Training workshops and small machine shops own plain-backed 200 mm lathe chucks and lathes with D1-4 camlock spindles, which do not fit each other. They need a back plate that is fitted to the chuck once. Chuck and plate then go on and off the spindle as one unit and run true every time. One person lifts the unit. It works in coolant, oil and chips, and nothing on it may project to catch a sleeve or rag. It is sold bare; the user adds standard studs and screws.

We make machine tool accessories. Our works welds, saws, mills, grinds, turns, cuts gears and heat-treats. We buy forgings, bar, castings, flame-cut plate, mouldings and fasteners.

| Must fit | Size |
|---|---|
| Spindle nose, ISO 702-2 size 4 | 63.513 mm (+0.008/0) at the flange, 7.125° a side, 11 mm high; flange 117 mm |
| Three cam studs | Equally spaced on 82.6 mm; shank 15.875 mm; M10 x 1, at least 15 mm of thread; cam pull about 8 kN each |
| Stud lock screws | M6 x 12 socket head, on 80 mm, 15.5° clockwise of each stud seen from the spindle |
| Chuck | Recess 165 H6, 5 mm deep; three M10 threads equally spaced on 180 mm |

| Target | Limit |
|---|---|
| Volume | 2,000 a year |
| Works cost | Under €60 |
| Outside diameter | 200 ± 1 mm, to match the chuck |
| Spindle flange to back of chuck | 26 mm at most |
| Mass | 5.5 kg at most |
| Clear passage for bar | 50 mm at least |
| Run-out of the faces that locate the chuck, against the spindle | 0.025 mm at most |
| Speed and torque | 3,000 rpm, 150 Nm |
| Cutting force | 2 kN, 150 mm ahead of the flange |
| Chuck and work | 46 kg, centred 120 mm ahead of the flange |

**Design reasoning**

**What the plate has to carry**

The plate has two jobs that pull against each other. It must locate a chuck to hundredths of a millimetre, and it must carry a rough cut. The cut gives 2,000 N x 0.15 m = 300 Nm of tilt at the spindle flange. The chuck and work add 46 x 9.81 x 0.12 = 54 Nm, so I design for 354 Nm, reversing once a turn, plus 150 Nm of torque.

At 3,000 rpm a 200 mm rim runs at 31.4 m/s. In iron the hoop stress at the bore is about 0.82 x 7,200 x 31.4² = 5.8 MPa.

**One disc, and what it is made of**

The faces the plate mates with are round and on one axis, so it is one turned disc. The real choice is steel or grey iron. A steel disc of the same shape would weigh about 5.2 kg and pass the mass limit, and it would be stronger. But a flame-cut ring has hard edges to turn off, and it cuts with long chips. It is also nearly twice as stiff, which matters because the cams have to stretch the socket over the nose before the faces meet. At €60 and 2,000 a year a sand casting with the bore cast in is the better start. I choose grey iron, grade 250, and allow a tenth of its nominal strength, 25 MPa, for spin and cutting loads.

The solid disc comes to 667 cm³ x 7.2 = 4.8 kg. That is under 5.5 kg, so I need no cored pockets to save weight.

**Taper and seat both have to touch**

The socket is 63.513 mm in the plane of the seat, +0.003/-0.005. Against the largest nose, 63.521 mm, the smallest socket is 0.013 mm tight. On this 1:4 taper that leaves the faces 0.013 x 4 = 0.052 mm apart until the cams close them. The stretch costs about 0.013 / 63.5 x 110,000 = 23 MPa at the bore, before the holes concentrate it. At the other end of the limits the taper is 0.003 mm loose, which the run-out budget can stand. A wider band would cost either cam pull or truth.

The bore is 61 mm. The taper runs into it 10 mm below the seat, so the grinding wheel passes straight out. The tip of the nose, 63.513 - 11 / 4 = 60.76 mm, hangs free in the bore. Bar passage is covered as well.

For the axial stop I could grind the whole spindle side flat. Instead I raise a seat 3 mm above the disc, 117 mm across to match the flange. That leaves roughly a quarter of the area to grind, and the wheel can run off its edge. It is flat within 0.01 mm.

**The studs set the thickness**

Each stud gets a 16.2 mm counterbore, 8 mm deep, with a coned floor that takes another 3.1 mm. Below it M10 x 1 runs through. With 28 mm overall that leaves 16.9 mm of thread. A 25 mm plate would leave 13.9 mm and fail the 15 mm requirement. Going the other way, to the 26 mm overhang limit, adds 0.5 kg and little else, because bending is already low. Where the seat's step ends the disc is 25 mm thick. Taking the tilt in at the chuck screw circle, the line load is 354,000 / (π x 90²) = 13.9 N/mm, and the stress is 6 x 13.9 x 28.5 x (90 / 61.5) / 25² = 5.6 MPa.

Counterbore and thread are each held in position within 0.15 mm. Their axes can then be 0.15 mm apart, and the shank has 0.16 mm of room a side, so it stays free.

The lock screw stands 11 mm from the stud, so its 11 mm counterbore overlaps the stud's. At 7 mm deep it sinks the 6 mm head. An M6 thread starting at that floor would just break into the stud's counterbore. I therefore put a relief 6.6 mm wide and 2 mm deep above it and start the thread below. The screw reaches 12 mm below the floor, and the thread is full to 13 mm. The hole is drilled 17.5 mm deep, so the tap has room and the hole stays blind.

**The chuck side**

The spigot is 165 h6 and 4.5 mm high. At the full 5 mm it could touch the floor of the recess and hold the chuck off its ring face. With 0.5 mm to spare, the ring alone bears and the spigot only centres. At its root an undercut 0.3 mm deep clears the wheel's corner and the chuck's. It runs out into the ring face at 3°, and 3.1 mm of cylindrical land remains.

The three chuck screws go through 11 mm holes on 180 mm, in counterbores 17 mm wide and 11 mm deep, which sink the 10 mm heads. Leaving the heads proud would save a cut, but they would whirl beside the headstock. I set them midway between the studs, so no radial line loses metal to both. Under each head 9.5 mm of iron remains. Tightened to 40 Nm, a screw pulls about 40 / (0.2 x 0.01) = 20 kN, and the ring face grips with 60 kN x 0.15 x 0.0915 m = 820 Nm.

**Making it true**

The pattern is flat-backed, with 1.5° of draft, 3 mm of stock and 4 mm on the back. The blank is stress relieved before finishing, or it would move afterwards. The first lathe holding grips the waste metal round the future spigot and turns seat, taper, bore and the whole rim. The second grips the turned rim and cuts the ring face and spigot. All nine holes are then machined from the spindle side in one set-up.

Grinding comes last. Taper and seat are ground in one holding. The plate then goes on a master D1-4 nose, where spigot and ring face are ground to 0.02 mm of run-out. No jaw touches them after that. The finish is oil, since any coat would change the fits.

Studs, lock screws and chuck screws are standard parts. The user screws in the studs to their marks, fits the lock screws and tries the plate on the spindle. Then the plate comes off again, the chuck goes on the spigot and its three screws are tightened evenly.

**Check against the brief**

- Outside diameter: met, 200 ± 0.5 mm against 200 ± 1 mm.
- Flange to chuck: met, 28 - 4.5 = 23.5 mm against 26 mm.
- Mass: met, 4.8 kg against 5.5 kg.
- Passage: met, 61 mm against 50 mm.
- Stud thread: met, 16.9 mm against 15 mm.
- Nothing projecting: met; all heads are sunk.
- Lifting by one person: open. The plate adds 4.8 kg, but the brief does not give the chuck's own mass, so a typical 200 mm chuck must be weighed with it before release.
- Coolant, oil and chips: depends on care. The instructions must say to wipe taper and seat before mounting and to oil the plate after use.
- Run-out: to be tested. The limit is 0.02 mm, plus 0.003 mm on the loosest nose. The h6 spigot in an H6 recess can add up to 0.025 mm of offset at the chuck, which the fitter must dial out.
- Speed: to be tested. The plain hoop stress is 5.8 MPa against 25, but the thin wall beside each stud counterbore could raise it four times or more, to at least 23 MPa, and the 25 has to cover the cut as well. The combined stress there must be worked out before release; above 25 MPa the plate needs a stronger iron.
- Torque: to be tested. Three studs at 8 kN give 24 kN x 0.15 x 0.0455 m = 164 Nm at the seat. A tight taper takes some of that pull, though it also grips. The studs back it up.
- Cutting force and weight: to be tested. Plain bending in the disc is 5.6 MPa, before the holes concentrate it. The seat stays closed to about 24 kN x 19 mm = 460 Nm against 354. But the tightest taper presses on the nose at up to about 19 MPa, and with friction that could take 19 x 1,800 mm² x 0.27 = 9 kN of the pull. That leaves about 280 Nm, so the seat may start to open on one side and lean on the taper. To tip the plate off would take 15 kN x 58 mm = 870 Nm. To keep the seat closed the taper may take only 24 - 354 / 19 = 5.4 kN, so the socket's lower limit must rise to about 63.513 mm. Before release, a plate at the tight limit must still carry the reversing 354 Nm on the largest nose without working loose.
- Volume: 2,000 a year suits a casting, but the machine time per plate has yet to be worked out.
- Cost: not costed. The iron casting, single drilling set-up and small ground seat serve it, but casting, machining and grinding must be priced against €60 before release.

The weak spots follow from the interfaces. Between each stud counterbore and the socket the wall is only 1.4 mm, and the edge chamfers leave about 0.3 mm of it at the seat. With the tightest taper I estimate up to 100 MPa beside the stud holes, still to be tested. Add 4 x 5.8 = 23 MPa of spin and half the strength of a brittle iron is used, where a burst could throw the chuck at the user. No plate may be released until plates at the tight limit, drawn onto the largest nose, have passed an overspeed test. Outside each chuck screw counterbore the rim is 1.5 mm thick. A 2 mm rim chamfer would cut into the counterbore and leave a sharp edge where hands grip, so I make it 1 mm, which leaves 0.2 mm of flat between the two. A knock there can still chip it, so this wall must be made thicker; the diameter can grow by up to 0.5 mm within its limit. Bare iron rusts if it is put away wet. A chuck with a shallower recess needs the spigot faced back.

design.py (build123d, millimetres) builds the pieces and their assembly, and ends with product, the parts list, where each made piece names the folder of its shop programs. Its other words: bodies: what moves as one, the first standing still; order: each copy with the way it comes from, and how far; stands: false if it is held, hung or bolted down; mounted: what a wall, door or bench holds; part_of: the larger machine; yearly: how many are made in a year; spec: the ratings, loads, sizes and flows of such a product; tolerances: datums, sizes and fits that matter, by piece.

FILE: design.py
"""Camlock back plate: joins a 200 mm plain-back lathe chuck to a D1-4 spindle nose."""
from math import radians, tan

from build123d import *


# Disc: z = 0 is the spigot's end, the spindle side is up
OUTER_D = 200
THICKNESS = 28
RIM_CHAMFER = 1  # stays outside the chuck screws' counterbores
BACK_CHAMFER = 1  # rim and bore on the chuck side
CORNER_R = 0.5
EDGE_BREAK = 0.3

# Seat and taper socket: D1-4 camlock, ISO 702-2 size 4
SEAT_D = 117
SEAT_FLATNESS = 0.01
STEP_D = 123
STEP_H = 3
STEP_SLOPE = 35
TAPER_D = 63.513  # in the plane of the seat
TAPER_LIMITS = [-0.005, 0.003]  # on the diameter, all along the cone, which holds the angle too
TAPER_ANGLE = 7.125  # a side
MOUTH_CHAMFER = 0.8
BORE_D = 61  # clears the tip of the nose

# Seats for the D1-4 cam studs, 15.9 shank
HOLE_COUNT = 3
STUD_CIRCLE = 82.6
STUD_BORE_D, STUD_BORE_BAND = 16.2, 0.11  # H11
STUD_BORE_DEPTH = 8
STUD_THREAD, STUD_PITCH = 10, 1  # M10 x 1 through
STUD_POSITION = 0.15  # of counterbore and thread alike, so that the shank stays free
SINK_ANGLE = 90

# Seats for the lock screws, ISO 4762 M6 x 12, whose heads lie in the studs' scallops
LOCK_CIRCLE = 80
LOCK_ANGLE = -15.5  # from the stud
LOCK_BORE_D = 11
LOCK_BORE_DEPTH = 7
LOCK_RELIEF_D, LOCK_RELIEF_DEPTH = 6.6, 2  # the thread starts below it, clear of the stud's counterbore
DRILL_POINT = 140
LOCK_THREAD, LOCK_PITCH = 6, 1
LOCK_THREAD_DEPTH = 16  # below the counterbore: 2 of relief, 11 of full thread and 3 of run-out
LOCK_DRILL_DEPTH = 17.5  # below the counterbore

# Chuck side: plain-back 200 chuck, recess 165 x 5, three screws ISO 4762 M10 on 180
SPIGOT_D, SPIGOT_BAND = 165, 0.025  # h6
SPIGOT_H = 4.5  # clears the floor of the recess by 0.5
SPIGOT_CHAMFER = 0.5
UNDERCUT_W, UNDERCUT_DEPTH, UNDERCUT_ANGLE = 0.9, 0.3, 45  # clears the chuck's corner and the wheel's
RELIEF_DEPTH, RELIEF_ANGLE = 0.1, 3  # the undercut runs on into the ring face
RUN_OUT = 0.02  # of spigot and ring face, on taper and seat
SCREW_CIRCLE = 180
SCREW_ANGLE = 60  # midway between the studs
SCREW_HOLE_D = 11
SCREW_BORE_D = 17
SCREW_BORE_DEPTH = 11

DISC_TOP = THICKNESS - STEP_H
SLOPE_H = (STEP_D - SEAT_D) / 2 * tan(radians(STEP_SLOPE))
TAPER_DEPTH = (TAPER_D - BORE_D) / 2 / tan(radians(TAPER_ANGLE))
UNDERCUT_D = SPIGOT_D - 2 * UNDERCUT_DEPTH
UNDERCUT_RAMP = UNDERCUT_DEPTH / tan(radians(UNDERCUT_ANGLE))
RELIEF_D = UNDERCUT_D + 2 * RELIEF_DEPTH / tan(radians(RELIEF_ANGLE))
STUD_FLOOR = THICKNESS - STUD_BORE_DEPTH
LOCK_FLOOR = THICKNESS - LOCK_BORE_DEPTH

# Hole patterns: radius, count, first angle
STUDS = (STUD_CIRCLE / 2, HOLE_COUNT, 0)
LOCKS = (LOCK_CIRCLE / 2, HOLE_COUNT, LOCK_ANGLE)
SCREWS = (SCREW_CIRCLE / 2, HOLE_COUNT, SCREW_ANGLE)


def corner(sketch, d, z):
    """The corner of a half section at diameter d and height z."""
    return sketch.vertices().sort_by_distance((d / 2, z))[0]


def make_back_plate():
    with BuildPart() as plate:
        # Turned body
        with BuildSketch(Plane.XZ) as section:
            Polygon(
                (BORE_D / 2, 0),
                (SPIGOT_D / 2, 0),
                (SPIGOT_D / 2, SPIGOT_H - UNDERCUT_W),
                (UNDERCUT_D / 2, SPIGOT_H - UNDERCUT_W + UNDERCUT_RAMP),
                (UNDERCUT_D / 2, SPIGOT_H + RELIEF_DEPTH),
                (RELIEF_D / 2, SPIGOT_H),
                (OUTER_D / 2, SPIGOT_H),
                (OUTER_D / 2, DISC_TOP),
                (STEP_D / 2, DISC_TOP),
                (STEP_D / 2, THICKNESS - SLOPE_H),
                (SEAT_D / 2, THICKNESS),
                (TAPER_D / 2, THICKNESS),
                (BORE_D / 2, THICKNESS - TAPER_DEPTH),
                align=None,
            )
            chamfer(corner(section, OUTER_D, DISC_TOP), RIM_CHAMFER)
            chamfer(corner(section, TAPER_D, THICKNESS), MOUTH_CHAMFER)
            chamfer(corner(section, SPIGOT_D, 0), SPIGOT_CHAMFER)
            chamfer([corner(section, OUTER_D, SPIGOT_H), corner(section, BORE_D, 0)], BACK_CHAMFER)
            fillet([corner(section, STEP_D, DISC_TOP), corner(section, UNDERCUT_D, SPIGOT_H + RELIEF_DEPTH)], CORNER_R)
        revolve(axis=Axis.Z)

        # Stud seats: counterbore, coned floor and thread
        with Locations((0, 0, THICKNESS)), PolarLocations(*STUDS):
            CounterSinkHole(STUD_BORE_D / 2, STUD_BORE_D / 2 + EDGE_BREAK, STUD_BORE_DEPTH, SINK_ANGLE)
        with Locations((0, 0, STUD_FLOOR)), PolarLocations(*STUDS):
            CounterSinkHole(STUD_THREAD / 2, STUD_BORE_D / 2, THICKNESS, SINK_ANGLE)

        # Lock screw seats: counterbore, relief and blind thread
        with Locations((0, 0, THICKNESS)), PolarLocations(*LOCKS):
            CounterSinkHole(LOCK_BORE_D / 2, LOCK_BORE_D / 2 + EDGE_BREAK, LOCK_BORE_DEPTH, SINK_ANGLE)
        with Locations((0, 0, LOCK_FLOOR)), PolarLocations(*LOCKS):
            Hole((LOCK_THREAD - LOCK_PITCH) / 2, LOCK_DRILL_DEPTH)
        with Locations((0, 0, LOCK_FLOOR - LOCK_RELIEF_DEPTH)), PolarLocations(*LOCKS):
            CounterSinkHole(LOCK_THREAD / 2, LOCK_RELIEF_D / 2, LOCK_THREAD_DEPTH - LOCK_RELIEF_DEPTH, DRILL_POINT)

        # Chuck screw holes: counterbore and clearance hole
        with Locations((0, 0, DISC_TOP)), PolarLocations(*SCREWS):
            CounterSinkHole(SCREW_BORE_D / 2, SCREW_BORE_D / 2 + EDGE_BREAK, SCREW_BORE_DEPTH, SINK_ANGLE)
            Hole(SCREW_HOLE_D / 2)
    return plate.part


if __name__ == "__main__":
    back_plate = make_back_plate()
    assembly = Compound(children=[
        Location((0, 0, 0)) * back_plate,  # Back plate-1
    ])

# The bare plate. To run on a lathe it takes three D1-4 cam studs, three lock screws and three chuck screws
PLATE = "Back plate-1"
ON_SEAT = [0, SEAT_D / 2 - 5, THICKNESS]
ON_TAPER = [0, (TAPER_D + BORE_D) / 4, THICKNESS - TAPER_DEPTH / 2]
ON_SPIGOT = [0, SPIGOT_D / 2, (SPIGOT_CHAMFER + SPIGOT_H - UNDERCUT_W) / 2]
ON_RING = [0, SCREW_CIRCLE / 2, SPIGOT_H]

product = {
    "name": "D1-4 camlock back plate for a 200 mm chuck",
    "yearly": 2000,
    "part_of": "lathe",
    "pieces": {"Back plate": {
        "folder": "back_plate",
        "material": "cast iron",  # grey iron, grade 250
        "finish": "bright steel",  # bare machined iron, oiled
    }},
    "bodies": {"plate": [PLATE]},
    "order": [{"put": [PLATE]}],
    "stands": False,
    "mounted": [PLATE],  # drawn onto the spindle nose by the cam studs, and turning with it
    "spec": {
        "size": [OUTER_D, OUTER_D, THICKNESS],
        "grams": 4800,
        "rpm": 3000,
        "mates": [[PLATE, "D1-4 chuck"], [PLATE, "back plate 200"], [PLATE, "M10x1"], [PLATE, "M6"]],
        "loads": [
            {"on": PLATE, "newtons": 2500, "way": [0, -1, 0], "at": ON_SPIGOT},  # 2 kN of cut, 46 kg of chuck and work
            {"on": PLATE, "newtons": 4000, "way": [0, 0, 1], "at": ON_RING},
        ],
    },
    "tolerances": {"Back plate": {
        "general": "ISO 2768-mK",
        "datums": [ON_SEAT, ON_TAPER],  # the two faces that bear on the spindle nose
        "features": [
            {"at": ON_SEAT, "place": SEAT_FLATNESS / 2, "ra": 0.8},
            {"at": ON_TAPER, "size": TAPER_LIMITS, "ra": 0.8},
            {"at": ON_SPIGOT, "size": "h6", "position": RUN_OUT, "ra": 0.8},
            {"at": ON_RING, "place": RUN_OUT / 2, "ra": 0.8},  # what counts is its run-out to the seat
            *[{"at": list(p.position + (0, 0, THICKNESS - STUD_BORE_DEPTH / 2)), "d": STUD_BORE_D, "size": "H11",
               "position": STUD_POSITION} for p in PolarLocations(*STUDS)],
            *[{"at": list(p.position + (0, 0, STUD_FLOOR / 2)), "d": STUD_THREAD, "position": STUD_POSITION}
              for p in PolarLocations(*STUDS)],
            *[{"at": list(p.position + (0, 0, 2 * SPIGOT_H)), "d": SCREW_HOLE_D, "position": 0.3}
              for p in PolarLocations(*SCREWS)],
        ],
    }},
}
